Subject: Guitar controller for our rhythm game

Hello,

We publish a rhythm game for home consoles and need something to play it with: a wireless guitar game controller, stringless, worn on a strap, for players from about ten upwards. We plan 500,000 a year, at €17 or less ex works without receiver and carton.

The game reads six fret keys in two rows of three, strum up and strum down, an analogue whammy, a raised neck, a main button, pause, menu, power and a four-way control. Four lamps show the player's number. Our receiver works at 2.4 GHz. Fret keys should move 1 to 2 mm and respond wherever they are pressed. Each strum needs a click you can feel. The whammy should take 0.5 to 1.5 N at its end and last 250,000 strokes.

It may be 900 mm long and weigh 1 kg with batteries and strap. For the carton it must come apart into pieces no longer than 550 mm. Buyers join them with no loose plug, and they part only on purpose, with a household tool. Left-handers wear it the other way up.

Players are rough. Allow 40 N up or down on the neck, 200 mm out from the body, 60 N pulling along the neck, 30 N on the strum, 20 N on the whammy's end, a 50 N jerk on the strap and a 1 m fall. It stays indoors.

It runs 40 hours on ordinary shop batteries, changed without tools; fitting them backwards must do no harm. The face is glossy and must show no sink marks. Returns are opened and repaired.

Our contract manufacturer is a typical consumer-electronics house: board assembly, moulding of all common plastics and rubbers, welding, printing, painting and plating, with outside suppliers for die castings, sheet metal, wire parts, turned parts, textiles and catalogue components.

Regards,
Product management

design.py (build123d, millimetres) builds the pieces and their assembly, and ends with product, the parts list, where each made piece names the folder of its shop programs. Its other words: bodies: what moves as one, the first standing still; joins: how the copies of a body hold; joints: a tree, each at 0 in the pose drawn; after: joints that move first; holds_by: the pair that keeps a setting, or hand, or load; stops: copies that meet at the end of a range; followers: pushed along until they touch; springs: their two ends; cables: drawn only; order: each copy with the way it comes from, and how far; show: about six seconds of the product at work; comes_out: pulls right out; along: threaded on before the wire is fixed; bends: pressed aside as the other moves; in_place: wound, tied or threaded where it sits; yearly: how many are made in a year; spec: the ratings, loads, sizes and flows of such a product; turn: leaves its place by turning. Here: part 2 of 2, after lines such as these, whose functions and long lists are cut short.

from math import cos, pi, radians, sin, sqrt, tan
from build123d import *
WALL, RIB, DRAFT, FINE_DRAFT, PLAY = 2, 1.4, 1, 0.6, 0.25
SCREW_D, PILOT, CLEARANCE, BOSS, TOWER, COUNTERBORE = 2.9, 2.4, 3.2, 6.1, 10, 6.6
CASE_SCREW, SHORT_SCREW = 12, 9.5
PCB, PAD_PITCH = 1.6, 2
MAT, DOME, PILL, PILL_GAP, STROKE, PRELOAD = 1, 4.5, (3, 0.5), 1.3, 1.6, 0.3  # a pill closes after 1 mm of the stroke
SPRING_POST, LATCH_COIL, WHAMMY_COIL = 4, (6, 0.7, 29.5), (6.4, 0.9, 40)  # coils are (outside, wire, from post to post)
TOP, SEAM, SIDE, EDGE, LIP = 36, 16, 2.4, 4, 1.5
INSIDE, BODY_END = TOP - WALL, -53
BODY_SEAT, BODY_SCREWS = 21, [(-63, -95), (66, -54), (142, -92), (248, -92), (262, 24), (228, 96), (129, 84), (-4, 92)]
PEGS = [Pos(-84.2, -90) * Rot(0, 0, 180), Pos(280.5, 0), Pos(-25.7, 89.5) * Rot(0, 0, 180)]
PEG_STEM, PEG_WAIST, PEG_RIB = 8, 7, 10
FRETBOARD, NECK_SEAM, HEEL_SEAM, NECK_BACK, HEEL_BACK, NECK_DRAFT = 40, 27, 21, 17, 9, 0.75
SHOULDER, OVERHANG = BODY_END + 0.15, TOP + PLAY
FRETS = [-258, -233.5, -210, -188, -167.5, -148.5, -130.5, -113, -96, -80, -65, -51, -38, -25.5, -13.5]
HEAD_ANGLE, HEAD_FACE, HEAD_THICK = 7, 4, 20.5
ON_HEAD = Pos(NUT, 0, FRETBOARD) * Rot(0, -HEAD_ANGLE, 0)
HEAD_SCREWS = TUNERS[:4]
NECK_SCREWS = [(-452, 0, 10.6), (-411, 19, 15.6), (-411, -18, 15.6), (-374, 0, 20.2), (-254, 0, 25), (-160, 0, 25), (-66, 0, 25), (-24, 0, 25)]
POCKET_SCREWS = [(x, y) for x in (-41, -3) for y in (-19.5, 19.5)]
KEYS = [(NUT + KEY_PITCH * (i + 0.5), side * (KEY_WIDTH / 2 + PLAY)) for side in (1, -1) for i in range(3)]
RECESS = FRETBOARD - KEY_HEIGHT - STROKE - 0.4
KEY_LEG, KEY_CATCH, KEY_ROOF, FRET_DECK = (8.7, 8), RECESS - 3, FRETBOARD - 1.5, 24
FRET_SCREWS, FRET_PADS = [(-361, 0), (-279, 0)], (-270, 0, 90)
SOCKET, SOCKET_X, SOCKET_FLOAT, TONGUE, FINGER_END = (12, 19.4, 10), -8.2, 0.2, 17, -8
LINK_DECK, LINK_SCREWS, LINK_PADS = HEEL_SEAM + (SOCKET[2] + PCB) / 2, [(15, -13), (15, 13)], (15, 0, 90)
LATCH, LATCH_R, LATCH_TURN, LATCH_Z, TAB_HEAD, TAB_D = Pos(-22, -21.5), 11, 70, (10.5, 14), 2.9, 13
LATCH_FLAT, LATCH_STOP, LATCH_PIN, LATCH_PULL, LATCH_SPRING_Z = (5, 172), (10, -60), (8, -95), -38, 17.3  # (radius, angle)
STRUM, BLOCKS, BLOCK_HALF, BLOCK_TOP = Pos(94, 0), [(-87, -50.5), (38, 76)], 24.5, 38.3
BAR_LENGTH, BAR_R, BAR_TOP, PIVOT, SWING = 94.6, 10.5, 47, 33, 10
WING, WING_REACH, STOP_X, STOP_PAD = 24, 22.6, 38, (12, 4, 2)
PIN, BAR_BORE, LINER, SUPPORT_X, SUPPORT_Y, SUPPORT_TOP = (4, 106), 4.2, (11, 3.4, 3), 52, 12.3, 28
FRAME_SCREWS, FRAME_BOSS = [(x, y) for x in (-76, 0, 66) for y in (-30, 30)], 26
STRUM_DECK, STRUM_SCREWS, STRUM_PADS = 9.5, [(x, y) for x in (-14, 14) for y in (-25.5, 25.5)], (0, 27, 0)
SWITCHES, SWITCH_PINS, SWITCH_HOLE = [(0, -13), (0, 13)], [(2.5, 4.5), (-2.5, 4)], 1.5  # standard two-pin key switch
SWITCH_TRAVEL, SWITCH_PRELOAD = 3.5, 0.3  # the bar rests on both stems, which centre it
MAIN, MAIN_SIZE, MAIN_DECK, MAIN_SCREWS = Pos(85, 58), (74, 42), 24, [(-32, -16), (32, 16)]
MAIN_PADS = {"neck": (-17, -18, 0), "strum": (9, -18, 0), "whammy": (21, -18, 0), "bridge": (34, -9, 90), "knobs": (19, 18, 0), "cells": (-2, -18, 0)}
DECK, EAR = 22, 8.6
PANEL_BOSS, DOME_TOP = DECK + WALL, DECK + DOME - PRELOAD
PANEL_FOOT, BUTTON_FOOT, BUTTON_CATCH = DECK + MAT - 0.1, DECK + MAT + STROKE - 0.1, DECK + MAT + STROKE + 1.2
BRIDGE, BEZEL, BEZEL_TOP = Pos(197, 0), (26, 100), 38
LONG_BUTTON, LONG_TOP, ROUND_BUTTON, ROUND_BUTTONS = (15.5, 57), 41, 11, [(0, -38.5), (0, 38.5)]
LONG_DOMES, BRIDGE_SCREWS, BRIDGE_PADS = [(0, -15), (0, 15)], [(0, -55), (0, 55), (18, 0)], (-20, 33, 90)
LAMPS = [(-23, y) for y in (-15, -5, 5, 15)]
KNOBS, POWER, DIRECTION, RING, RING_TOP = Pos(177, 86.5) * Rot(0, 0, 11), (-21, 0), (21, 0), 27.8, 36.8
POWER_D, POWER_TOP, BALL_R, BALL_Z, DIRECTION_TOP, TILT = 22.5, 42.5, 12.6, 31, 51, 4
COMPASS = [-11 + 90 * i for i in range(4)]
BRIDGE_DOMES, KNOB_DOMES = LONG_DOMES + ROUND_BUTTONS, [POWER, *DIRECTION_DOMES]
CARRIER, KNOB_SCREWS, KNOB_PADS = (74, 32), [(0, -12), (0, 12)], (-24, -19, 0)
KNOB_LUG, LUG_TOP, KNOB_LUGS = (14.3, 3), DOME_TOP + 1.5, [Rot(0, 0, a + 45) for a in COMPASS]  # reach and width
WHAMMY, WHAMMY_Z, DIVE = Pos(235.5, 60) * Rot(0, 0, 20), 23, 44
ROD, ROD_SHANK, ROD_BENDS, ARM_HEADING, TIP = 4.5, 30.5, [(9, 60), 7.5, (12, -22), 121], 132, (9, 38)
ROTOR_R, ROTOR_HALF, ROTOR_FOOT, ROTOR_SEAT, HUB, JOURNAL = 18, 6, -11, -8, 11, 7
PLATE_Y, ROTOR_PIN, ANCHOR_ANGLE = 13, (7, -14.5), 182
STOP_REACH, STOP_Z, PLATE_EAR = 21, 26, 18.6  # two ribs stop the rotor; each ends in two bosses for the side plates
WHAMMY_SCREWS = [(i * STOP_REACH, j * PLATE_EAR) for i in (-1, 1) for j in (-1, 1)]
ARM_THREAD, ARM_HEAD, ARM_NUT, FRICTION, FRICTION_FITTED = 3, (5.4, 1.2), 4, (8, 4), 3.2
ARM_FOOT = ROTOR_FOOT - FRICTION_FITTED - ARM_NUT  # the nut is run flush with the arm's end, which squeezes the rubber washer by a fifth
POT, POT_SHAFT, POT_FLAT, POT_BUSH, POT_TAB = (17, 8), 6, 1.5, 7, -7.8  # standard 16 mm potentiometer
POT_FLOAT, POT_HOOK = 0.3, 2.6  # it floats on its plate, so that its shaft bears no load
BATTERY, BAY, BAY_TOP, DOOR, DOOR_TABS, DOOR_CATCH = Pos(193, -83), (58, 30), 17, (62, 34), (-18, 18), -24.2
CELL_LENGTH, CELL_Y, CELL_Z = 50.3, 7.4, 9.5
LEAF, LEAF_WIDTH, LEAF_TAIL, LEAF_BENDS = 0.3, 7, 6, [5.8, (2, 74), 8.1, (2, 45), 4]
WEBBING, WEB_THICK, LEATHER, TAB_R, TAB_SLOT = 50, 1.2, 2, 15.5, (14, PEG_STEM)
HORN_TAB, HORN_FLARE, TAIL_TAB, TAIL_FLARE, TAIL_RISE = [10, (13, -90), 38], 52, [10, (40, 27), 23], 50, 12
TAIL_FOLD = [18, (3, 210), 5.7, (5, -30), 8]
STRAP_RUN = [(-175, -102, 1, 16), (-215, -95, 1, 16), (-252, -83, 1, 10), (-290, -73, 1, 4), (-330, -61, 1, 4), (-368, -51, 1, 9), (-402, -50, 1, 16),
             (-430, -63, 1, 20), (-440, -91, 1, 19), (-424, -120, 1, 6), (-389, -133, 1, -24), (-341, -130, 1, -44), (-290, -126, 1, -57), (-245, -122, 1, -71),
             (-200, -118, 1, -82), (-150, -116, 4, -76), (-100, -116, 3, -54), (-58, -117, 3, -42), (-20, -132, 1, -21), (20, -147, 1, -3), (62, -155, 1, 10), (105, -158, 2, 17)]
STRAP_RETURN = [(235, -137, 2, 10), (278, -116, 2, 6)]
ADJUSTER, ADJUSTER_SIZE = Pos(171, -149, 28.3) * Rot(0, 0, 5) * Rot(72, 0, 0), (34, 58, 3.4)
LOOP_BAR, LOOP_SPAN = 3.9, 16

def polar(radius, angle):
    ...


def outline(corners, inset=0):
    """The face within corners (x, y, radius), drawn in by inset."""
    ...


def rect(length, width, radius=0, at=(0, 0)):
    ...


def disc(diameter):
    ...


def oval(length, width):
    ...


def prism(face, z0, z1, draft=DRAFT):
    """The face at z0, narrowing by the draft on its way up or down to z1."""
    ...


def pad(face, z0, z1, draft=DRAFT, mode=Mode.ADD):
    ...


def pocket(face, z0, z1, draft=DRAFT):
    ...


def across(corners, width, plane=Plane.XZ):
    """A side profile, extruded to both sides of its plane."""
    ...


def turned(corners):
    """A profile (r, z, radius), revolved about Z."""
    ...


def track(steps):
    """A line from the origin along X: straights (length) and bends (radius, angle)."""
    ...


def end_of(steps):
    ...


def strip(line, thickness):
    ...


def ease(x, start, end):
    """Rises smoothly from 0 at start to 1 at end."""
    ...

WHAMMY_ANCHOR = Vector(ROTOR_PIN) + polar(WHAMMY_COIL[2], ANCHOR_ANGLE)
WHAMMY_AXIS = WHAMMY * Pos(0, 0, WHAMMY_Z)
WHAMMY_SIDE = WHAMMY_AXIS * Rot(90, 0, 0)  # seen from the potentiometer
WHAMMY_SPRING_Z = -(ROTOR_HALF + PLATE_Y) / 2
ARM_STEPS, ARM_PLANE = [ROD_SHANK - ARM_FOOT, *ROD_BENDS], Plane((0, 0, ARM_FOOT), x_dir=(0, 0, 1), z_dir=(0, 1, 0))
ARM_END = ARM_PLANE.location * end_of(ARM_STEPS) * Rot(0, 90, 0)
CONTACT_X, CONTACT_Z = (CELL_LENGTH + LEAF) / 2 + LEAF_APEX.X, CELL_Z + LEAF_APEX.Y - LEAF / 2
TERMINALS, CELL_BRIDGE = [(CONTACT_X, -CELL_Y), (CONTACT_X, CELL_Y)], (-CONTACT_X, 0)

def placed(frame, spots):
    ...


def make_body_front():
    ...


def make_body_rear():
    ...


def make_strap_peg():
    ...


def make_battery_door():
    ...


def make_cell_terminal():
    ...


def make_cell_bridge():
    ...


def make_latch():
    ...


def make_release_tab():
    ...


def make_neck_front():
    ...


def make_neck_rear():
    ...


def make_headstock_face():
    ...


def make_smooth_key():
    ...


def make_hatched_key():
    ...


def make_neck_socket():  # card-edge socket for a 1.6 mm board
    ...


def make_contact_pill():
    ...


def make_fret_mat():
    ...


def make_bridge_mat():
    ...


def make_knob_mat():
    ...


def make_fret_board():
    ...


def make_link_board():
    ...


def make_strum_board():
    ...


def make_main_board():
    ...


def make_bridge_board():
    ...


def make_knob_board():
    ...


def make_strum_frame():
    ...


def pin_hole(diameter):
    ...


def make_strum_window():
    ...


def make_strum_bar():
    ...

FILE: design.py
def make_pin_support():
    inner = BAR_LENGTH / 2 + 0.4 - SUPPORT_X
    with BuildPart() as support:
        pad(rect(-2 * inner, 2 * BLOCK_HALF + 3, 1), SUPPORT_TOP - WALL, SUPPORT_TOP, 0)
        with Locations((0, -BLOCK_HALF), (0, BLOCK_HALF)):  # posts under the frame's flange
            pad(rect(-2 * inner - 1, WALL), SUPPORT_TOP, INSIDE - WALL)
        pad(rect(3, 12, at=(inner + 1.6, 0)), SUPPORT_TOP, PIVOT - 0.2)
        pad(rect(WALL, 8, at=(PIN[1] / 2 - SUPPORT_X + 1.2, 0)), SUPPORT_TOP, PIVOT + 1.5)
        add(Pos(-SUPPORT_X, 0) * pin_hole(PIN[0]), mode=Mode.SUBTRACT)
        with Locations((0, -SUPPORT_Y), (0, SUPPORT_Y)):
            pocket(disc(CLEARANCE), SUPPORT_TOP - WALL, SUPPORT_TOP, 0)
    return support.part


def make_pivot_pin():
    with BuildPart() as pin:
        Cylinder(PIN[0] / 2, PIN[1])
        chamfer(pin.edges().filter_by(GeomType.CIRCLE), 0.4)
    return pin.part

def make_strum_liner():  # a foam ring that drags lightly on the pin, and damps the bar's rebound
    with BuildPart() as liner:
        pad(disc(LINER[0]), 0, LINER[2], 0)
        pocket(disc(LINER[1]), 0, LINER[2], 0)
    return liner.part


def make_stop_pad():
    with BuildPart() as rubber:
        pad(rect(*STOP_PAD[:2], 0.5), 0, STOP_PAD[2], 0)
    return rubber.part


def make_strum_switch():
    with BuildPart() as housing:
        pad(rect(15.5, 12.8, 1), 0, 10, 5)
        pocket(rect(6.1, 4.1), 10, WING - STRUM_DECK - 8 - SWITCH_TRAVEL, 0)
    return housing.part


def make_switch_stem():
    with BuildPart() as stem:
        pad(rect(6, 4), 0, -8, 0)
    return stem.part


# ---- Bridge buttons and knobs
def ears(spots):
    """Ears that a board's screws draw onto the shell's bosses."""
    with Locations(*spots):
        pad(disc(EAR), DECK, PANEL_FOOT + WALL, 0)
        pocket(disc(BOSS + 0.1), PANEL_BOSS, PANEL_FOOT + WALL, 0)
        pocket(disc(CLEARANCE), DECK, PANEL_BOSS, 0)


def make_bridge_bezel():
    roof, bore = BEZEL_TOP - WALL, 2 * PLAY + 0.2
    with BuildPart() as bezel:
        pad(oval(BEZEL[0] + 0.3, BEZEL[1] + 0.3), PANEL_FOOT, BEZEL_TOP)
        chamfer(bezel.edges().group_by(Axis.Z)[-1], 1.2)
        for x, y in BRIDGE_SCREWS:
            pad(rect(7, 7, at=(x * 0.8, y * 0.93)), PANEL_FOOT, PANEL_FOOT + WALL, 0)
        pocket(oval(BEZEL[0] - 3.4, BEZEL[1] - 3.4), PANEL_FOOT, roof)
        pad(rect(LONG_BUTTON[0] + 3.2, LONG_BUTTON[1] + 3.2, 3), roof, BUTTON_CATCH)
        pocket(rect(LONG_BUTTON[0] + bore, LONG_BUTTON[1] + bore, 2.3), BUTTON_CATCH, BEZEL_TOP)
        with Locations(*ROUND_BUTTONS):
            pad(disc(ROUND_BUTTON + 3.4), roof, BUTTON_CATCH)
            pocket(disc(ROUND_BUTTON + bore), BUTTON_CATCH, BEZEL_TOP)
            pocket(disc(ROUND_BUTTON + 3), BEZEL_TOP, BEZEL_TOP - 1, 55)
        ears(BRIDGE_SCREWS)
    return bezel.part


def button(shape, top, edge, domes):
    """A hollow cap with a flange at its foot and a stem over each dome; shape(grow) gives its outline."""
    with BuildPart() as cap:
        pad(shape(0.2), BUTTON_CATCH, top)
        fillet(cap.edges().group_by(Axis.Z)[-1], edge)
        pad(shape(2.4), BUTTON_FOOT, BUTTON_CATCH, 0)
        pocket(shape(-2.3), BUTTON_FOOT, top - 1.6)
        with Locations(*domes):
            pad(disc(3.2), top - 1.6, DOME_TOP)
    return cap.part


def make_long_button():
    return button(lambda grow: rect(LONG_BUTTON[0] + grow, LONG_BUTTON[1] + grow, 2 + grow / 2), LONG_TOP, 1.5, LONG_DOMES)


def make_round_button():
    return button(lambda grow: disc(ROUND_BUTTON + grow), BEZEL_TOP + 0.3, 1, [(0, 0)])


def make_light_guide():
    with BuildPart() as guide:
        pad(rect(3.6, 41, at=(LAMPS[0][0], 0)), INSIDE - WALL, INSIDE, 0)
        with Locations(*LAMPS):
            pad(disc(2), INSIDE, TOP, 0)
            pad(disc(3), INSIDE - WALL, DECK + 1.8)
        with Locations((LAMPS[0][0], -19.4), (LAMPS[0][0], 19.4)):
            pad(rect(3.4, WALL), INSIDE - WALL, DECK)
    return guide.part


def make_knob_carrier():
    socket = BALL_R + 0.5
    with BuildPart() as carrier:
        pad(oval(*CARRIER), PANEL_FOOT, PANEL_FOOT + WALL, 0)
        with Locations(POWER, DIRECTION):
            pad(disc(RING + 3.8), PANEL_FOOT + WALL, BUTTON_CATCH + 3)
            pad(disc(RING + 1.6), PANEL_FOOT + WALL, INSIDE - 0.1)
            add(turned([(0, INSIDE - 0.1), (RING / 2, INSIDE - 0.1), (RING / 2 - 0.05, RING_TOP, 0.7), (0, RING_TOP)]))
        with Locations(POWER):
            pocket(disc(POWER_D + 3.4), PANEL_FOOT, BUTTON_CATCH)
            pocket(disc(POWER_D + 0.5), BUTTON_CATCH, RING_TOP, FINE_DRAFT)
        with Locations((*DIRECTION, BALL_Z)):
            pocket(disc(2 * socket + 0.3), PANEL_FOOT - BALL_Z, 0)
            Sphere(socket, arc_size1=0, align=None, mode=Mode.SUBTRACT)
        with Locations(DIRECTION), Locations(*KNOB_LUGS):  # flat ledges hold the knob down and keep it from turning
            pocket(rect(3, KNOB_LUG[1] + 0.6, at=(KNOB_LUG[0] - 1.1, 0)), PANEL_FOOT, LUG_TOP)
        ears(KNOB_SCREWS)
    return carrier.part


def make_power_knob():
    r, shoulder = POWER_D / 2, RING_TOP + 2.2
    with BuildPart() as knob:
        add(turned([(r - 1.5, BUTTON_FOOT), (r + 1.2, BUTTON_FOOT), (r + 1.2, BUTTON_CATCH), (r + 0.1, BUTTON_CATCH), (r - 0.03, shoulder, 1.6), (8.2, shoulder + 0.3, 0.6),
                    (7.6, POWER_TOP, 1.8), (0, POWER_TOP + 0.3), (0, POWER_TOP - 1.6), (6, POWER_TOP - 1.7), (6.6, shoulder - 1.6), (r - 1.7, shoulder - 1.8)]))
        pad(disc(3.4), POWER_TOP - 1, DOME_TOP)
    return knob.part


def make_direction_knob():
    crown, (reach, width), pin_end = DIRECTION_TOP - WALL, KNOB_LUG, DECK + PILL_GAP - PRELOAD - 0.15
    with BuildPart() as knob:
        with Locations((0, 0, BALL_Z)):
            Sphere(BALL_R, arc_size1=0, align=None)
        add(turned([(0, DOME_TOP), (BALL_R + 0.1, DOME_TOP), (BALL_R, BALL_Z), (0, BALL_Z)]))
        add(turned([(0, 37), (9.6, 37), (8.6, DIRECTION_TOP, 1.8), (0, DIRECTION_TOP)]))
        with PolarLocations(10.2, 10):  # flutes
            add(Pos(0, 0, 40.5) * Rot(0, -4, 0) * prism(disc(3), 0, 12, 0), mode=Mode.SUBTRACT)
        # hollow, with a cross on the four domes, four lugs to rock on, and a pin that keeps opposite domes from closing together
        hollow = [(BALL_R - 1.3, DOME_TOP), (BALL_R - 1.6, BALL_Z), (9.8, 35.5), (7.2, 38.3), (6.4, crown)]
        add(turned([(0, DOME_TOP), *hollow, (0, crown)]), mode=Mode.SUBTRACT)
        with Locations(*[Rot(0, 0, a) for a in COMPASS[:2]]):
            add(prism(rect(2 * BALL_R, RIB + 0.2), crown, DOME_TOP, FINE_DRAFT) & turned([(0, DOME_TOP), *[(r + 0.5, z) for r, z in hollow], (0, crown)]))
        with Locations(*KNOB_LUGS):
            pad(rect(2.4, width, at=(reach - 1.2, 0)), DOME_TOP, LUG_TOP, 0)
        pad(disc(3.2), crown, pin_end + 1.3, FINE_DRAFT)
        with Locations((0, 0, pin_end + 1.3)):
            Sphere(1.3)
    return knob.part


# ---- Whammy; rotor, plates and potentiometer lie in XY, with the rotor's axis along Z
def rotor_outline(inset=0):
    """A drum with two arms, whose tips stop against the shell's ribs at rest and at full dive."""
    level, reach = STOP_Z - WHAMMY_Z, STOP_REACH + 1.5
    arm = [Vector(reach, level - 6), Vector(reach, level), Vector(sqrt(ROTOR_R ** 2 - level ** 2), level)]
    left, right = [(-p.X, p.Y) for p in reversed(arm)], [p.rotate(Axis.Z, -DIVE) for p in arm]
    with BuildSketch() as sketch:
        with BuildLine():
            Polyline(*left, (-5.4, ROTOR_FOOT), (5.4, ROTOR_FOOT), (5.4, ROTOR_PIN[1] - 2.6), *right)
            ThreePointArc(right[-1], (0, ROTOR_R), left[0])
        make_face()
        if inset:
            offset(amount=-inset, kind=Kind.INTERSECTION)
    return sketch.face()


def pot_shaft(play):
    return disc(POT_SHAFT + play) & rect(10, 10, at=(0, POT_FLAT + play / 2 - 5))

def make_rotor():
    shoulder = PLATE_Y - PLAY
    with BuildPart() as rotor:
        for side in (-1, 1):
            pad(rotor_outline(), 0, side * ROTOR_HALF, FINE_DRAFT)
            loft([Pos(0, 0, side * ROTOR_HALF) * rotor_outline(WALL), Pos(0, 0, side * 1.2) * rotor_outline(WALL + 0.1)], ruled=True, mode=Mode.SUBTRACT)
        pad(disc(HUB), ROTOR_HALF, shoulder, FINE_DRAFT)
        pad(disc(HUB + 0.1), 1, ROTOR_HALF, FINE_DRAFT)
        add(Rot(-90, 0, 0) * prism(disc(ROD + 4), ROTOR_FOOT + 0.2, ROTOR_R - 1, 0))
        pocket(disc(POT_BUSH + 0.8), shoulder, PLATE_Y - 3.8)
        pocket(pot_shaft(0.12), PLATE_Y - 3.8, 4.4, FINE_DRAFT)
        pad(disc(JOURNAL + 2.4), -1, -shoulder)
        pad(disc(JOURNAL), -shoulder, -PLATE_Y - WALL, 0)
        pocket(disc(4), -PLATE_Y - WALL, -4.4)
        with Locations(ROTOR_PIN):
            pad(disc(SPRING_POST + 0.2), 0, 0.5 - PLATE_Y, FINE_DRAFT)
            pad(Rot(0, 0, 25) * rect(4.5, RIB, at=(2.25, 0)), 0, WHAMMY_SPRING_Z + 0.8, FINE_DRAFT)  # seats the spring's eye, so that its coil stays clear of the drum
        add(arm_bore(), mode=Mode.SUBTRACT)
    return rotor.part


def arm_bore():
    return Rot(-90, 0, 0) * turned([(0, ROTOR_FOOT - 3), (1.6, ROTOR_FOOT - 3), (1.6, ROTOR_SEAT), (ROD / 2 + 0.05, ROTOR_SEAT), (ROD / 2 + 0.3, ROTOR_R + 1), (0, ROTOR_R + 1)])


def ear_holes(side):
    return [Pos(x, STOP_Z - WHAMMY_Z, side * PLATE_EAR) * Rot(90, 0, 0) * prism(disc(CLEARANCE), 0, 30, 0) for x in (-STOP_REACH, STOP_REACH)]


def side_plate(side, lower):
    """A plate that stands on the shell between its stop ribs, with two ears for screws; lower is its outline below them."""
    level, top, end, half = STOP_Z - WHAMMY_Z, INSIDE - WHAMMY_Z, STOP_REACH + 4.5, STOP_REACH - RIB / 2 - PLAY
    pad(outline([*lower, (end, level - 6, 2), (end, level), (half, level), (half, top, 1), (-half, top, 1), (-half, level), (-end, level)]), side * PLATE_Y, side * (PLATE_Y + WALL), 0)
    with Locations((-STOP_REACH, level - WALL / 2), (STOP_REACH, level - WALL / 2)):
        pad(rect(7.6, WALL + 0.1), side * PLATE_Y, side * (PLATE_EAR + 3.6), FINE_DRAFT)
    add(ear_holes(side), mode=Mode.SUBTRACT)


def make_sensor_plate():
    face, inner, catch = PLATE_Y + WALL, POT[0] / 2 + POT_FLOAT, PLATE_Y + WALL + POT[1] + 0.1
    hook = [(inner + 0.1, face), (inner + 1.6, face), (inner + 1.3, catch + 2.2), (inner + 0.3, catch + 2.2), (inner - 0.8, catch + 0.5), (inner - 0.8, catch), (inner, catch)]
    with BuildPart() as plate:
        side_plate(1, [(-STOP_REACH - 4.5, -3, 2), (-10, -12, 4), (10, -12, 4)])
        pad(disc(HUB + 4.2), PLATE_Y, ROTOR_HALF + 0.5)
        pocket(disc(HUB + 0.19), ROTOR_HALF + 0.5, PLATE_Y, FINE_DRAFT)
        pocket(disc(POT_BUSH + 2 * POT_FLOAT), PLATE_Y, face, 0)
        pocket(rect(2, POT_HOOK, at=(POT_TAB + 0.1, 0)), face, face - 1.1, 0)
        with Locations(Rot(0, 0, 0), Rot(0, 0, 180)):
            add(across(hook, 2 * POT_HOOK) & prism(rect(2 * POT[0], POT_HOOK + 0.2), face, catch + 3, FINE_DRAFT))
            pocket(rect(0.9, POT_HOOK, at=(inner - 0.35, 0)), PLATE_Y, face, 0)
    return plate.part


def make_spring_plate():
    foot, nose = WHAMMY_ANCHOR.Y - 3.5, WHAMMY_ANCHOR.X - 5.5
    with BuildPart() as plate:
        side_plate(-1, [(nose, -9, 2), (nose, foot, 2), (12, foot, 4)])
        pocket(disc(JOURNAL + 0.2), -PLATE_Y, -PLATE_Y - WALL, 0)
        with Locations(WHAMMY_ANCHOR):
            pad(disc(SPRING_POST + 0.1), -PLATE_Y, WHAMMY_SPRING_Z + 5, FINE_DRAFT)
            pad(rect(4.5, RIB, at=(-2.25, 0)), -PLATE_Y, WHAMMY_SPRING_Z - 0.8)
            pad(Rot(0, 0, 12) * rect(31, RIB, at=(12.5, 4.9)), -PLATE_Y, 5 - PLATE_Y)  # rib against the spring's pull
    return plate.part


def make_potentiometer():
    with BuildPart() as pot:
        pad(disc(POT[0]), 0, POT[1], 0)
        pad(rect(15, 8, at=(0, -8)), 0.5, 2, 0)
        pad(disc(POT_BUSH), 0, -5, 0)
        pad(rect(1.2, 2.4, at=(POT_TAB, 0)), 0, -1, 0)
        pocket(disc(POT_SHAFT + 0.05), -5, 3, 0)
    return pot.part


def make_pot_shaft():
    with BuildPart() as shaft:
        pad(disc(POT_SHAFT), 3, -5.3, 0)
        pad(pot_shaft(0), -5.3, -10.3, 0)
    return shaft.part


def make_arm_nut():
    with BuildPart() as nut:
        with BuildSketch():
            RegularPolygon(2.75, 6, major_radius=False)
        extrude(amount=ARM_NUT)
        pad(disc(FRICTION[0]), 0, 0.8, 0)
        pocket(disc(ARM_THREAD), 0, ARM_NUT, 0)
    return nut.part


def make_friction_washer():  # at its free height
    with BuildPart() as washer:
        pad(disc(FRICTION[0]), 0, FRICTION[1], 0)
        pocket(disc(CLEARANCE), 0, FRICTION[1], 0)
    return washer.part


def make_whammy_arm():
    with BuildPart() as arm:
        with BuildSketch(Plane.XY.offset(ARM_FOOT)):
            Circle(ROD / 2)
        sweep(path=ARM_PLANE * track(ARM_STEPS))
        pocket(disc(ROD + 1) - disc(ARM_THREAD), ARM_FOOT, ROTOR_SEAT, 0)
        with Locations(ARM_END):  # a head that the tip is stretched over
            pad(disc(ARM_HEAD[0]), 0, -ARM_HEAD[1], 0)
    return arm.part


def make_whammy_tip():
    r, length = TIP[0] / 2, TIP[1]
    with BuildPart() as tip:
        add(turned([(ROD / 2 - 0.15, 4 - length), (r, 4 - length, 0.8), (r - 0.4, 4, 1.5), (0, 4), (0, 0), (ROD / 2 - 0.2, 0)]))
    return tip.part


# ---- Strap; a tab runs along X from its peg's hole, stands across Z and bends in XY
def tab_edges(s, flare, rise):
    """The lower and upper edge at s from the hole; the middle climbs by rise as the tab widens."""
    half, middle = TAB_R + (WEBBING / 2 - TAB_R) * ease(s, 0, flare), rise * ease(s, 0, flare)
    return middle - half, middle + half


def tab(steps, flare, rise):
    line = track(steps)
    with BuildPart() as leather:
        for i in range(21):
            low, high = tab_edges(line.length * i / 20, flare, rise)
            with BuildSketch(Plane(line @ (i / 20) + (0, 0, (low + high) / 2), x_dir=(0, 0, 1), z_dir=line % (i / 20))):
                Rectangle(high - low, LEATHER)
        loft()
        with Locations(Rot(90, 0, 0)):
            pad(disc(2 * TAB_R) & rect(2 * TAB_R, 40, at=(-TAB_R, 0)), -LEATHER / 2, LEATHER / 2, 0)
            pocket(Pos((TAB_SLOT[0] - TAB_SLOT[1]) / 2, 0) * oval(*TAB_SLOT), -LEATHER, LEATHER, 0)
    return leather.part


HORN_RISE = WEBBING / 2 - TAB_R
ON_HORN = PEGS[0] * Pos(PEG_WAIST, 0, SEAM) * Rot(0, 0, 90)
ON_TAIL = PEGS[1] * Pos(PEG_WAIST, 0, SEAM) * Rot(-TAIL_RISE, 0, 0) * Rot(0, 0, -90)
LOOP = ON_TAIL * end_of(TAIL_TAB) * Pos(TAIL_FOLD[0], TAIL_FOLD[1][0]) * Rot(0, 0, 5) * Pos(LOOP_SPAN / 2, 0) * Rot(90, 0, 0)


def make_horn_tab():
    return tab(HORN_TAB, HORN_FLARE, HORN_RISE)


def make_tail_tab():
    with BuildPart() as leather:
        add(tab(TAIL_TAB, TAIL_FLARE, 0))
        with Locations(end_of(TAIL_TAB)):
            pad(strip(track(TAIL_FOLD), LEATHER), -WEBBING / 2, WEBBING / 2, 0)
    return leather.part


def make_strap_loop():
    with BuildPart() as loop:
        path = rect(LOOP_SPAN, WEBBING + LOOP_BAR + 2, 2.6).outer_wire()
        with BuildSketch(Plane(path @ 0, z_dir=path % 0)):
            Circle(LOOP_BAR / 2)
        sweep(path=path)
    return loop.part


def make_strap_adjuster():
    length, width, thick = ADJUSTER_SIZE
    with BuildPart() as adjuster:
        with BuildSketch():
            RectangleRounded(length, width, 5)
            with Locations((-7.5, 0), (7.5, 0)):
                RectangleRounded(9, WEBBING + 1, 1.2, mode=Mode.SUBTRACT)
        extrude(amount=thick / 2, both=True)
        fillet(adjuster.edges().filter_by(Plane.XY), 1)
    return adjuster.part


def webbing_run(start, stations, end, thickness):
    """Webbing lofted through stations, between two places whose X lies along it and whose Y lies across it."""
    feet = [start * Pos(0, -WEBBING / 2), *[Pos(x, y, z) for x, y, z, lean in stations], end * Pos(0, -WEBBING / 2)]
    planes = []
    for before, foot, after, station in zip(feet, feet[1:], feet[2:], stations):
        way = (after.position - before.position).normalized()
        up = Vector(0, 0, 1).rotate(Axis((0, 0, 0), way), -station[3])
        planes.append(Plane(foot.position + up * WEBBING / 2, x_dir=up - way * up.dot(way), z_dir=way))
    first, last = (Plane(place.position, x_dir=Plane(place).y_dir, z_dir=Plane(place).x_dir) for place in (start, end))
    return Solid.make_loft([plane * rect(WEBBING, thickness).outer_wire() for plane in (first, *planes, last)])


def make_strap():
    """From the horn tab over the adjuster's middle bar, round the loop, and back to that bar, where it is sewn."""
    half, behind, run = WEBBING / 2, -(ADJUSTER_SIZE[2] + WEB_THICK) / 2 - 0.05, ADJUSTER_SIZE[0] / 2 + 5
    sewn = ON_HORN * end_of(HORN_TAB) * Pos(0, -(LEATHER + WEB_THICK) / 2, HORN_RISE) * Rot(90, 0, 0)
    eye = LOOP * Pos(LOOP_SPAN / 2, 0)
    with BuildSketch() as threaded:
        with BuildLine():
            FilletPolyline((-run, behind), (-10.8, behind), (-5.2, 3.5), (5.2, 3.5), (10.8, behind), (run, behind), radius=2.5)
        trace(line_width=WEB_THICK)
        with Locations((run / 2, behind - WEB_THICK + 0.05)):
            Rectangle(run, WEB_THICK + 0.1)
        RectangleRounded(8.6, 6.1, 2.2)
        RectangleRounded(6.1, ADJUSTER_SIZE[2] + 0.1, 1, mode=Mode.SUBTRACT)
    with BuildPart() as strap:
        add(sewn * prism(rect(16, WEBBING, at=(-8, 0)), -WEB_THICK / 2, WEB_THICK / 2, 0))
        add(webbing_run(sewn, STRAP_RUN, ADJUSTER * Pos(-run, 0, behind), WEB_THICK))
        add(ADJUSTER * Rot(90, 0, 0) * prism(threaded.face(), -half, half, 0))
        add(webbing_run(ADJUSTER * Pos(run, 0, behind - WEB_THICK / 2), STRAP_RETURN, eye * Rot(0, 100, 0) * Pos(-LOOP_BAR / 2 - 0.4, 0), 2 * WEB_THICK))
        add(eye * Rot(90, 0, 0) * prism(disc(LOOP_BAR + 2 * WEB_THICK + 0.1) - disc(LOOP_BAR + 0.1), -half - 0.1, half + 0.1, 0))
    return strap.part


# ---- Standard parts and springs
def screw(length):
    with BuildPart() as tapping:
        add(turned([(0, -length), (0.3, -length), (SCREW_D / 2, 2.3 - length), (SCREW_D / 2, 0), (2.75, 0), (2.75, 1.4), (1.8, 2.4), (0, 2.4)]))
        for turn in (0, 90):
            pocket(Rot(0, 0, turn) * rect(3, 0.7), 2.4, 1.1, 0)
    return tapping.part


def make_cell():
    return turned([(0, 0), (6.75, 0), (7.15, 0.5), (7.15, 48.6), (6.75, 49.1), (2.55, 49.1), (2.55, CELL_LENGTH), (0, CELL_LENGTH)])


def hooked_length(outside, wire, posts):
    """From wire to wire in a spring's two eyes, which bear on the far sides of their posts."""
    return posts + SPRING_POST + wire


def coil(outside, wire, posts):
    length, eye = hooked_length(outside, wire, posts), outside - wire
    with BuildPart() as spring:
        pad(disc(outside), eye - wire, length - eye + wire, 0)
        pocket(disc(eye - wire), 0, length, 0)
        with Locations(*[Pos(0, 0, z) * Rot(90, 0, 0) for z in (eye / 2, length - eye / 2)]):
            pad(disc(outside + 0.1) - disc(eye - wire), -wire / 2, wire / 2, 0)
        pad(disc(2 * outside), 0, length, 0, Mode.INTERSECT)
    return spring.part


def make_latch_spring():
    return coil(*LATCH_COIL)


def make_whammy_spring():
    return coil(*WHAMMY_COIL)


def upward(frame, spots, seat):
    """Places for screws that are driven up from below."""
    return [place * Pos(0, 0, seat) * Rot(180, 0, 0) for place in placed(frame, spots)]


HERE = Location()
ARM = WHAMMY_AXIS * Rot(0, 0, ARM_HEADING)
LATCH_SPRING = LATCH * Pos(polar(*LATCH_PIN) + (0, 0, LATCH_SPRING_Z)) * Rot(0, 0, LATCH_PULL) * Rot(0, 90, 90) * Pos(0, 0, -(SPRING_POST + LATCH_COIL[1]) / 2)
WHAMMY_SPRING = WHAMMY_SIDE * Pos(*ROTOR_PIN, WHAMMY_SPRING_Z) * Rot(0, 0, ANCHOR_ANGLE) * Rot(0, 90, 90) * Pos(0, 0, -(SPRING_POST + WHAMMY_COIL[1]) / 2)
SUPPORTS = [STRUM * Rot(0, 0, turn) * Pos(SUPPORT_X, 0) for turn in (0, 180)]
LINERS = [STRUM * Rot(0, 0, turn) * Pos(BAR_LENGTH / 2 - WALL - 0.5, 0, WING) * Rot(0, -DRAFT, 0) * Pos(0, 0, PIVOT - WING) * Rot(0, -90, 0) for turn in (0, 180)]
PILLS = {"Fret mat-1": placed(Pos(0, 0, FRET_DECK), KEYS), "Bridge mat-1": placed(BRIDGE * Pos(0, 0, DECK), BRIDGE_DOMES), "Knob mat-1": placed(KNOBS * Pos(0, 0, DECK), KNOB_DOMES)}
STOP_PADS = placed(STRUM, [(i * STOP_X, j * (WING_REACH - STOP_PAD[1] / 2), WING + WALL) for j in (-1, 1) for i in (-1, 1)])

if __name__ == "__main__":
    case_screw, short_screw = screw(CASE_SCREW), screw(SHORT_SCREW)
    peg, smooth_key, hatched_key, round_button = make_strap_peg(), make_smooth_key(), make_hatched_key(), make_round_button()
    support, stop_pad, switch, stem = make_pin_support(), make_stop_pad(), make_strum_switch(), make_switch_stem()
    terminal, cell, pill, liner = make_cell_terminal(), make_cell(), make_contact_pill(), make_strum_liner()
    assembly = Compound(children=[
        HERE * make_body_front(),  # Body front-1
        HERE * make_body_rear(),  # Body rear-1
        *[place * Pos(0, 0, SEAM) * peg for place in PEGS],  # Strap peg
        *[place * case_screw for place in upward(HERE, BODY_SCREWS, BODY_SEAT)],  # Body screw
        *[Pos(x, y, SEAM + WALL) * case_screw for x, y in POCKET_SCREWS],  # Pocket screw
        LATCH * make_latch(),  # Latch-1
        LATCH * make_release_tab(),  # Release tab-1
        LATCH * Pos(0, 0, LATCH_Z[1]) * short_screw,  # Latch screw-1
        LATCH_SPRING * make_latch_spring(),  # Latch spring-1
        BATTERY * make_battery_door(),  # Battery door-1
        *[BATTERY * Pos(*spot, CONTACT_Z) * terminal for spot in TERMINALS],  # Cell terminal
        BATTERY * Pos(*CELL_BRIDGE, CONTACT_Z) * Rot(0, 0, 180) * make_cell_bridge(),  # Cell bridge-1
        *[BATTERY * Pos(*spot, CONTACT_Z + LEAF) * short_screw for spot in (*TERMINALS, CELL_BRIDGE)],  # Contact screw
        *[BATTERY * Rot(0, 0, turn) * Pos(-CELL_LENGTH / 2, CELL_Y, CELL_Z) * Rot(0, 90, 0) * cell for turn in (0, 180)],  # Cell
        HERE * make_neck_front(),  # Neck front-1
        HERE * make_neck_rear(),  # Neck rear-1
        *[Pos(*spot) * Rot(180, 0, 0) * case_screw for spot in NECK_SCREWS],  # Neck screw
        ON_HEAD * make_headstock_face(),  # Headstock face-1
        *[place * short_screw for place in upward(ON_HEAD, HEAD_SCREWS, -HEAD_FACE - WALL)],  # Head screw
        *[Pos(*spot) * smooth_key for spot in KEYS[:3]],  # Smooth key
        *[Pos(*spot) * hatched_key for spot in KEYS[3:]],  # Hatched key
        Pos(0, 0, FRET_DECK) * make_fret_mat(),  # Fret mat-1
        Pos(0, 0, FRET_DECK - PCB) * make_fret_board(),  # Fret board-1
        *[place * short_screw for place in upward(HERE, FRET_SCREWS, FRET_DECK - PCB)],  # Fret screw
        Pos(SOCKET_X, 0, HEEL_SEAM) * make_neck_socket(),  # Neck socket-1
        Pos(0, 0, LINK_DECK - PCB) * make_link_board(),  # Link board-1
        *[place * short_screw for place in upward(HERE, LINK_SCREWS, LINK_DECK - PCB)],  # Link screw
        STRUM * make_strum_frame(),  # Strum frame-1
        *[place * short_screw for place in upward(STRUM, FRAME_SCREWS, FRAME_BOSS - WALL)],  # Frame screw
        STRUM * make_strum_window(),  # Strum window-1
        STRUM * make_strum_bar(),  # Strum bar-1
        *[place * stop_pad for place in STOP_PADS],  # Stop pad
        *[place * liner for place in LINERS],  # Strum liner
        STRUM * Pos(0, 0, PIVOT) * Rot(0, 90, 0) * make_pivot_pin(),  # Pivot pin-1
        *[place * support for place in SUPPORTS],  # Pin support
        *[place * short_screw for at in SUPPORTS for place in upward(at, [(0, -SUPPORT_Y), (0, SUPPORT_Y)], SUPPORT_TOP - WALL)],  # Support screw
        STRUM * Pos(0, 0, STRUM_DECK - PCB) * make_strum_board(),  # Strum board-1
        *[STRUM * Pos(*spot, STRUM_DECK) * switch for spot in SWITCHES],  # Strum switch
        *[STRUM * Pos(*spot, WING) * stem for spot in SWITCHES],  # Switch stem

        *[place * short_screw for place in upward(STRUM, STRUM_SCREWS, STRUM_DECK - PCB)],  # Strum screw
        MAIN * Pos(0, 0, MAIN_DECK - PCB) * make_main_board(),  # Main board-1
        *[place * short_screw for place in upward(MAIN, MAIN_SCREWS, MAIN_DECK - PCB)],  # Main screw
        BRIDGE * make_bridge_bezel(),  # Bridge bezel-1
        BRIDGE * make_long_button(),  # Long button-1
        *[place * round_button for place in placed(BRIDGE, ROUND_BUTTONS)],  # Round button
        BRIDGE * make_light_guide(),  # Light guide-1
        BRIDGE * Pos(0, 0, DECK) * make_bridge_mat(),  # Bridge mat-1
        BRIDGE * Pos(0, 0, DECK - PCB) * make_bridge_board(),  # Bridge board-1
        *[place * short_screw for place in upward(BRIDGE, BRIDGE_SCREWS, DECK - PCB)],  # Bridge screw
        KNOBS * make_knob_carrier(),  # Knob carrier-1
        KNOBS * Pos(*POWER) * make_power_knob(),  # Power knob-1
        KNOBS * Pos(*DIRECTION) * make_direction_knob(),  # Direction knob-1
        KNOBS * Pos(0, 0, DECK) * make_knob_mat(),  # Knob mat-1
        KNOBS * Pos(0, 0, DECK - PCB) * make_knob_board(),  # Knob board-1
        *[place * short_screw for place in upward(KNOBS, KNOB_SCREWS, DECK - PCB)],  # Knob screw
        *[place * pill for places in PILLS.values() for place in places],  # Contact pill
        WHAMMY_SIDE * make_rotor(),  # Rotor-1
        WHAMMY_SIDE * make_sensor_plate(),  # Sensor plate-1
        WHAMMY_SIDE * make_spring_plate(),  # Spring plate-1
        *[place * short_screw for place in upward(WHAMMY, WHAMMY_SCREWS, STOP_Z - WALL)],  # Whammy screw
        WHAMMY_SPRING * make_whammy_spring(),  # Whammy spring-1
        WHAMMY_SIDE * Pos(0, 0, PLATE_Y + WALL) * make_potentiometer(),  # Potentiometer-1
        WHAMMY_SIDE * Pos(0, 0, PLATE_Y + WALL) * make_pot_shaft(),  # Potentiometer shaft-1
        ARM * make_whammy_arm(),  # Whammy arm-1
        ARM * ARM_END * make_whammy_tip(),  # Whammy tip-1
        ARM * Pos(0, 0, ROTOR_FOOT - FRICTION_FITTED) * make_friction_washer(),  # Friction washer-1
        ARM * Pos(0, 0, ROTOR_FOOT - FRICTION_FITTED) * Rot(180, 0, 0) * make_arm_nut(),  # Arm nut-1
        ON_HORN * make_horn_tab(),  # Horn tab-1
        ON_TAIL * make_tail_tab(),  # Tail tab-1
        LOOP * make_strap_loop(),  # Strap loop-1
        ADJUSTER * make_strap_adjuster(),  # Strap adjuster-1
        HERE * make_strap(),  # Strap-1
    ])


# ---- The product
def each(name, count):
    return [f"{name}-{i + 1}" for i in range(count)]


def made(material, finish, *names, **more):
    return {name: {"folder": name.lower().replace(" ", "_"), "material": material, "finish": finish, **more} for name in names}


def at(place, *spot):
    return list((place * Pos(*spot)).position) if spot else list(place.position)


def way(place, *direction):
    return list((place * Pos(*direction)).position - place.position)


def below(*copies, travel=25):
    return {"put": list(copies), "from": [0, 0, -1], "travel": travel}


def above(*copies, travel=25):
    return {"put": list(copies), "from": [0, 0, 1], "travel": travel}


def ribbon(body, count, start, end, *between, finish="light grey plastic"):
    """A flat cable, core by core; start, end and the places between have X across the cable and Z along it."""
    return [{"d": 0.9, "finish": finish, "through": [[body, at(place, (i - (count - 1) / 2) * pitch, 0, 0), way(place, 0, 0, 1)]
                                                     for place, pitch in ((start, PAD_PITCH), *[(place, 1) for place in between], (end, PAD_PITCH))]} for i in range(count)]


def pads(frame, row, deck, leaving):
    """Where a cable leaves or meets a row of pads (x, y, angle) under a board."""
    return frame * Pos(*row[:2], deck - PCB) * Rot(0, 0, row[2]) * Rot(180 * leaving, 0, 0)


def main_pads(row):
    return pads(MAIN, MAIN_PADS[row], MAIN_DECK, False)


def heading(angle, side=1):
    """A level place on a cable that runs at that angle from X."""
    return Rot(0, 0, angle) * Rot(0, 90, 0) * Rot(0, 0, 90 * side)


BLACK, BROWN, GOLD = "#0b0b0c plastic", "#5c3b22 plastic", "#c8b25a paint"
SCREWS = {"Body": 8, "Pocket": 4, "Neck": 8, "Head": 4, "Fret": 2, "Latch": 1, "Contact": 3, "Link": 2, "Frame": 6, "Support": 4, "Strum": 4, "Main": 2, "Bridge": 3, "Knob": 2, "Whammy": 4}
screws = {name: each(name + " screw", count) for name, count in SCREWS.items()}
pills = list(zip([rubber for rubber, places in PILLS.items() for _ in places], each("Contact pill", sum(map(len, PILLS.values())))))
pills_of = {name: [pill for rubber, pill in pills if rubber == name] for name in PILLS}
FRET_KEYS = each("Smooth key", 3) + each("Hatched key", 3)
# joint: the copy that is pressed, what it is guided in, its mat, its body, its place
PUSHED = {**{f"fret {i + 1}": (key, "Neck front-1", "Fret mat-1", "neck", at(HERE, *KEYS[i], RECESS)) for i, key in enumerate(FRET_KEYS)},
          "hero": ("Long button-1", "Bridge bezel-1", "Bridge mat-1", "body", at(BRIDGE, 0, 0, TOP)),
          "pause": ("Round button-1", "Bridge bezel-1", "Bridge mat-1", "body", at(BRIDGE, *ROUND_BUTTONS[0], TOP)),
          "menu": ("Round button-2", "Bridge bezel-1", "Bridge mat-1", "body", at(BRIDGE, *ROUND_BUTTONS[1], TOP)),
          "power": ("Power knob-1", "Knob carrier-1", "Knob mat-1", "body", at(KNOBS, *POWER, TOP))}
STRUMS = {"up switch": "Switch stem-1", "down switch": "Switch stem-2"}  # in play the long horn is uppermost

product = {
    "name": "Six-key wireless guitar game controller",
    "yearly": 500000,
    "pieces": {
        **made("ABS", BLACK, "Body front", "Body rear", "Strap peg", "Battery door", "Headstock face", "Strum window", "Pin support", "Long button", "Round button",
               "Power knob", "Direction knob", "Sensor plate", "Spring plate"),
        **made("ABS", "#22262c plastic", "Strum bar"),
        **made("ABS", BROWN, "Neck front", "Neck rear", "Smooth key", "Hatched key"),
        **made("ABS", GOLD, "Strum frame", "Bridge bezel"),
        **made("ABS", "#e6dcb4 plastic", "Knob carrier"),
        **made("acetal (POM)", BLACK, "Latch", "Release tab", "Rotor", "Strap loop", "Strap adjuster"),
        **made("PC", "clear", "Light guide"),
        **made("TPE", "black rubber", "Whammy tip"),
        **made("silicone", "light grey rubber", "Fret mat", "Bridge mat", "Knob mat"),
        **made("rubber", "black rubber", "Stop pad"),
        **made("foam", "dark grey rubber", "Strum liner"),
        **made("leather", "#151516 rubber", "Horn tab", "Tail tab"),
        **made("FR4", "green plastic", "Fret board", "Link board", "Strum board", "Main board", "Bridge board", "Knob board"),
        **made("steel C45", "chrome", "Whammy arm"),
        **made("stainless steel 304", "stainless steel", "Pivot pin"),
        **made("spring steel", "nickel", "Cell terminal", "Cell bridge", flexible=True),
        **made("spring steel", "steel", "Latch spring", "Whammy spring"),
        **{name + " screw": {"bought": f"TAPPING {SCREW_D}x{CASE_SCREW if name in ('Body', 'Pocket', 'Neck') else SHORT_SCREW}"} for name in SCREWS},
        "Cell": {"bought": "CELL AA"},
        "Contact pill": {"bought": "conductive carbon pill for keypads 3 x 0.5, under 100 ohm", "material": "silicone", "finish": "black rubber", "grams": 0.004},
        "Friction washer": {"bought": "rubber washer 8 x 3.2 x 4, 70 Shore A", "material": "rubber EPDM", "finish": "black rubber", "grams": 0.2},
        "Arm nut": {"bought": "hexagon flange nut M3, flange 8, 4 high", "finish": "zinc steel", "grams": 0.7,
                    "threads": [{"male": False, "d": ARM_THREAD, "pitch": 0.5, "from": [0, 0, 0], "to": [0, 0, ARM_NUT]}]},
        "Strap": {"bought": "polypropylene webbing 50 mm, cut to length", "material": "fabric", "finish": "black fabric", "grams": 55},
        "Neck socket": {"bought": "card-edge socket, 8 contacts at 2 mm, 1 A", "material": "PBT-GF30", "finish": BLACK, "grams": 3},
        "Strum switch": {"bought": "click key switch 12 V 10 mA, 0.6 N, closes at 1.8 of 3.5 mm, spring return", "material": "PA6", "finish": BLACK, "grams": 1.5},
        "Switch stem": {"bought": "click key switch 12 V 10 mA, 0.6 N, closes at 1.8 of 3.5 mm, spring return", "material": "acetal (POM)", "finish": "white plastic", "grams": 0.3},
        "Potentiometer": {"bought": "potentiometer 16 mm 100k linear 0.1 W, long-life track for 300000 cycles", "finish": "zinc steel", "grams": 6},
        "Potentiometer shaft": {"bought": "potentiometer 16 mm 100k linear 0.1 W, long-life track for 300000 cycles", "finish": "aluminium", "grams": 1},
    },
    "spec": {
        "grams": 890, "volts": 3,
        "work": [{"drive": "strum", "by": "finger", "out": "up switch", "travel": 2.7, "newtons": 0.6}],
        "loads": [{"on": "Neck rear-1", "newtons": 60, "way": [-1, 0, 0]}, {"on": "Neck front-1", "newtons": 40, "way": [0, 0, -1], "at": [FRETS[0], 0, FRETBOARD]},
                  {"on": "Strap peg-2", "newtons": 50, "way": [0, -1, 0]}, {"joint": "whammy", "newtons": 20}, {"joint": "strum", "newtons": 30},
                  {"joint": "latch", "newton_metres": 0.5}],
    },
    "bodies": {
        "body": ["Body rear-1", "Body front-1"],
        "neck": ["Neck front-1", "Neck rear-1", "Headstock face-1", "Fret mat-1", *pills_of["Fret mat-1"], "Fret board-1", "Neck socket-1", *screws["Neck"], *screws["Head"], *screws["Fret"]],
        "latch": ["Latch-1", "Release tab-1", *screws["Latch"]],
        "strum": ["Strum bar-1", *each("Stop pad", 4), *each("Strum liner", 2)],
        "direction": ["Direction knob-1"],
        "whammy": ["Rotor-1", "Potentiometer shaft-1"],
        "swivel": ["Whammy arm-1", "Whammy tip-1", "Friction washer-1", "Arm nut-1"],
        **{name: [pushed[0]] for name, pushed in PUSHED.items()},
        **{name: [stem] for name, stem in STRUMS.items()},
    },
    "joins": [
        ["Battery door-1", "Body rear-1", "snap"], ["Whammy tip-1", "Whammy arm-1", "press"], ["Potentiometer-1", "Sensor plate-1", "snap"],
        ["Arm nut-1", "Whammy arm-1", "glue"],  # thread locker, since the friction washer drags on the nut
        *[[rubber, pill, "overmould"] for rubber, pill in pills],
        *[[rubber, "Strum bar-1", "glue"] for rubber in each("Stop pad", 4) + each("Strum liner", 2)],
        *[[housing, "Strum board-1", "solder"] for housing in each("Strum switch", 2)],
        *[[key, "Neck front-1", "snap"] for key in FRET_KEYS], ["Strap-1", "Horn tab-1", "sew"],
        ["Strap-1", "Strap adjuster-1", "sew"],  # the webbing runs freely through the loop, and its end is sewn round the middle bar; the adjuster slides along the rest
        ["Tail tab-1", "Strap loop-1", "sew"],  # the tab is folded round the loop and sewn to itself
        ["Horn tab-1", "Strap peg-1", "snap"], ["Tail tab-1", "Strap peg-2", "snap"],  # buttoned over the pegs' heads, and free to swivel there
    ],
    "joints": [
        {"name": "latch", "type": "hinge", "on": "body", "moves": "latch", "at": at(LATCH), "axis": [0, 0, -1], "range": [0, LATCH_TURN]},
        {"name": "neck", "type": "slide", "on": "body", "moves": "neck", "at": [SHOULDER / 2, 0, HEEL_SEAM], "axis": [-1, 0, 0], "range": [0, 60], "comes_out": True,
         "after": {"latch": LATCH_TURN}, "holds_by": ["Latch-1", "Neck rear-1"]},
        *[{"name": name, "type": "slide", "on": body, "moves": name, "at": spot, "axis": [0, 0, -1], "range": [0, STROKE], "holds_by": [rubber, copy]}
          for name, (copy, guide, rubber, body, spot) in PUSHED.items()],
        # the knob rocks on the two lugs across from the way it is pushed; of its four like ways, the joint has those that share one lug
        {"name": "direction", "type": "ball", "on": "body", "moves": "direction", "at": at(KNOBS * Pos(*DIRECTION) * KNOB_LUGS[2], KNOB_LUG[0] + KNOB_LUG[1] / 2, 0, LUG_TOP),
         "axis": [0, 0, 1], "range": {"tilt": [0, TILT], "lean": [0, TILT], "turn": [-0.5, 0.5]}, "holds_by": ["Knob mat-1", "Direction knob-1"]},
        {"name": "strum", "type": "hinge", "on": "body", "moves": "strum", "at": at(STRUM, 0, 0, PIVOT), "axis": [1, 0, 0], "range": [-SWING, SWING]},
        *[{"name": name, "type": "slide", "on": "body", "moves": name, "at": at(STRUM, *spot, WING), "axis": [0, 0, -1], "range": [-SWITCH_PRELOAD, SWITCH_TRAVEL - SWITCH_PRELOAD]}
          for name, spot in zip(STRUMS, SWITCHES)],
        {"name": "whammy", "type": "hinge", "on": "body", "moves": "whammy", "at": at(WHAMMY_AXIS), "axis": way(WHAMMY_SIDE, 0, 0, 1), "range": [0, DIVE]},
        {"name": "swivel", "type": "hinge", "on": "whammy", "moves": "swivel", "at": at(WHAMMY_AXIS), "axis": [0, 0, 1], "holds_by": ["Friction washer-1", "Rotor-1"]},
    ],
    "stops": [
        *[{"joint": "latch", "at": end, "between": ["Latch-1", "Body rear-1"]} for end in (0, LATCH_TURN)],
        {"joint": "neck", "at": 0, "between": ["Neck rear-1", "Body rear-1"]},
        *[{"joint": name, "at": 0, "between": [copy, guide]} for name, (copy, guide, *_) in PUSHED.items()],
        *[{"joint": name, "at": STROKE, "between": [copy, guide if body == "neck" else rubber]} for name, (copy, guide, rubber, body, _) in PUSHED.items()],
        {"joint": "strum", "at": -SWING, "between": ["Stop pad-1", "Strum frame-1"]}, {"joint": "strum", "at": SWING, "between": ["Stop pad-3", "Strum frame-1"]},
        *[{"joint": "whammy", "at": end, "between": ["Rotor-1", "Body front-1"]} for end in (0, DIVE)],
    ],
    "followers": [{"joint": name, "between": [stem, "Strum bar-1"], "toward": -1} for name, stem in STRUMS.items()],
    "bends": [*[[rubber, copy] for copy, guide, rubber, *_ in PUSHED.values()], ["Knob mat-1", "Direction knob-1"]],
    "springs": [
        {"copy": "Latch spring-1", "from": ["latch", at(LATCH_SPRING)], "to": ["body", at(LATCH_SPRING, 0, 0, hooked_length(*LATCH_COIL))]},
        {"copy": "Whammy spring-1", "from": ["whammy", at(WHAMMY_SPRING)], "to": ["body", at(WHAMMY_SPRING, 0, 0, hooked_length(*WHAMMY_COIL))]},
    ],
    "cables": [
        *ribbon("neck", 8, pads(HERE, FRET_PADS, FRET_DECK + PCB, False), Pos(SOCKET_X - SOCKET[0] / 2, 0, LINK_DECK - PCB / 2) * heading(0),
                *[Pos(x, 7.5, z) * Rot(0, 90, 0) for x, z in ((-254, 31), (-160, 31), (-66, 26), (-24, 26))]),
        *ribbon("body", 8, pads(HERE, LINK_PADS, LINK_DECK, True), main_pads("neck"), Pos(24, 6, 18) * heading(35), Pos(58, 30, 16) * heading(35)),
        *ribbon("body", 3, pads(STRUM, STRUM_PADS, STRUM_DECK + PCB, False), main_pads("strum")),
        *ribbon("body", 8, pads(BRIDGE, BRIDGE_PADS, DECK, True), main_pads("bridge"), Pos(166, 36, 15) * heading(165, -1), Pos(130, 46, 17) * heading(165, -1)),
        *ribbon("body", 6, pads(KNOBS, KNOB_PADS, DECK, True), main_pads("knobs"), Pos(146, 65, 15) * heading(170, -1), Pos(114, 72, 17) * heading(170, -1)),
        *ribbon("body", 3, WHAMMY_SIDE * Pos(0, -11, PLATE_Y + WALL + 2), main_pads("whammy"), Pos(232, 24, 10) * heading(200), Pos(197, 14, 10) * heading(180), Pos(120, 38, 14) * heading(165)),
        *[{"d": 1.2, "finish": finish, "through": [
            ["body", at(BATTERY, x + LEAF_TAIL - 1.5, y, CONTACT_Z + LEAF), [0, 0, 1]], ["body", at(BATTERY, x - 15, y + 8, 26), [-1, 0.4, 0]], ["body", [150 + 2 * i, -42, 14], [-0.4, 1, -0.2]],
            ["body", [128 + 2 * i, 22, 8], [-0.5, 1, 0]], ["body", [96, 42 + 2 * i, 9], [-1, 0, 0]], ["body", at(main_pads("cells"), (i - 0.5) * PAD_PITCH, 0, 0), [0, 0, 1]]]}
          for i, (finish, (x, y)) in enumerate(zip(("red plastic", "black plastic"), reversed(TERMINALS)))],
    ],
    "order": [
        {"group": "rear", "steps": [
            {"put": ["Body rear-1"]}, below("Release tab-1"), above("Latch-1"), above(*screws["Latch"]), above("Latch spring-1"),
            above("Cell bridge-1", *each("Cell terminal", 2)), above(*screws["Contact"])]},
        {"group": "bar", "steps": [{"put": ["Strum bar-1"]}, above(*each("Stop pad", 4)), below(*each("Strum liner", 2)), {"put": ["Pivot pin-1"], "from": [1, 0, 0], "travel": PIN[1]}]},
        {"group": "switches", "steps": [{"put": ["Strum board-1"]}, above("Strum switch-1", "Switch stem-1"), above("Strum switch-2", "Switch stem-2")]},
        # the whammy spring is drawn over the plate's post only when the plates are screwed down
        {"group": "sensor", "steps": [
            {"put": ["Sensor plate-1"]}, {"put": ["Potentiometer-1", "Potentiometer shaft-1"], "from": way(WHAMMY_SIDE, 0, 0, 1), "travel": 20},
            *[{"put": [copy], "from": way(WHAMMY_SIDE, 0, 0, -1), "travel": 25} for copy in ("Rotor-1", "Whammy spring-1", "Spring plate-1")]]},
        *[{"group": rubber, "steps": [{"put": [rubber]}, below(*pills_of[rubber])]} for rubber in PILLS],
        {"group": "arm", "steps": [{"put": ["Whammy arm-1"]}, {"put": ["Whammy tip-1"], "from": way(ARM * ARM_END, 0, 0, 1), "travel": 40}]},
        {"group": "front", "steps": [
            {"put": ["Body front-1"]}, below("Strum frame-1"), below(*screws["Frame"]), above("Strum window-1"), below("@bar"), below(*each("Pin support", 2)),
            below(*screws["Support"]), below("@switches"), below(*screws["Strum"]), below("Link board-1", "Main board-1"), below(*screws["Link"], *screws["Main"]),
            below("Bridge bezel-1", "Knob carrier-1", "Light guide-1"), below("Long button-1", *each("Round button", 2), "Power knob-1", "Direction knob-1", travel=30),
            below("@Bridge mat-1"), below("@Knob mat-1"), below("Bridge board-1", "Knob board-1"), below(*screws["Bridge"], *screws["Knob"]),
            below("@sensor", travel=40), below(*screws["Whammy"]), above("@arm", travel=45), below("Friction washer-1"), below("Arm nut-1")]},
        {"group": "neck", "steps": [
            {"put": ["Neck front-1"]}, {"put": ["Headstock face-1"], "from": way(ON_HEAD, 0, 0, 1), "travel": 15}, {"put": screws["Head"], "from": way(ON_HEAD, 0, 0, -1), "travel": 25},
            above(*FRET_KEYS), below("@Fret mat-1"), below("Neck socket-1"), below("Fret board-1"), below(*screws["Fret"]), below("Neck rear-1"), below(*screws["Neck"])]},
        {"put": ["@rear"]}, above(*each("Strap peg", 3)), above("@front", travel=45), below(*screws["Body"], travel=35), above(*screws["Pocket"], travel=35),
        {"put": ["@neck"], "from": [-1, 0, 0], "travel": 60},  # on its way in, the tenon turns the sprung latch aside
        below(*each("Cell", 2)),
        {**below("Battery door-1"), "from": [0, -0.4, -1], "turn": {"at": at(BATTERY, 0, DOOR[1] / 2, WALL), "axis": [1, 0, 0], "angle": 25}},
        # the strap is threaded and sewn complete before its tabs are buttoned on
        {"put": ["Horn tab-1"], "from": [-1, 0, 0], "travel": 15}, {"put": ["Tail tab-1"], "from": [1, 0, 0], "travel": 15}, {"put": ["Strap loop-1"], "along": "Tail tab-1"},
        {"put": ["Strap-1"], "in_place": "threaded"}, {"put": ["Strap adjuster-1"], "along": "Strap-1"},
    ],

    "show": [
        {"light": True, "move": {"power": STROKE}, "seconds": 0.4}, {"move": {"power": 0, "swivel": 180 - ARM_HEADING}, "seconds": 0.8},
        {"move": {"fret 1": STROKE, "strum": SWING}, "seconds": 0.5}, {"move": {"fret 1": 0, "fret 5": STROKE, "strum": -SWING}, "seconds": 0.5},
        {"move": {"fret 5": 0, "fret 3": STROKE, "fret 6": STROKE, "strum": SWING}, "seconds": 0.5}, {"move": {"strum": 0, "whammy": DIVE}, "seconds": 1},
        {"move": {"whammy": 0, "fret 3": 0, "fret 6": 0}, "seconds": 0.8}, {"move": {"hero": STROKE}, "seconds": 0.4}, {"move": {"hero": 0, "swivel": 0}, "seconds": 0.9},
    ],
}
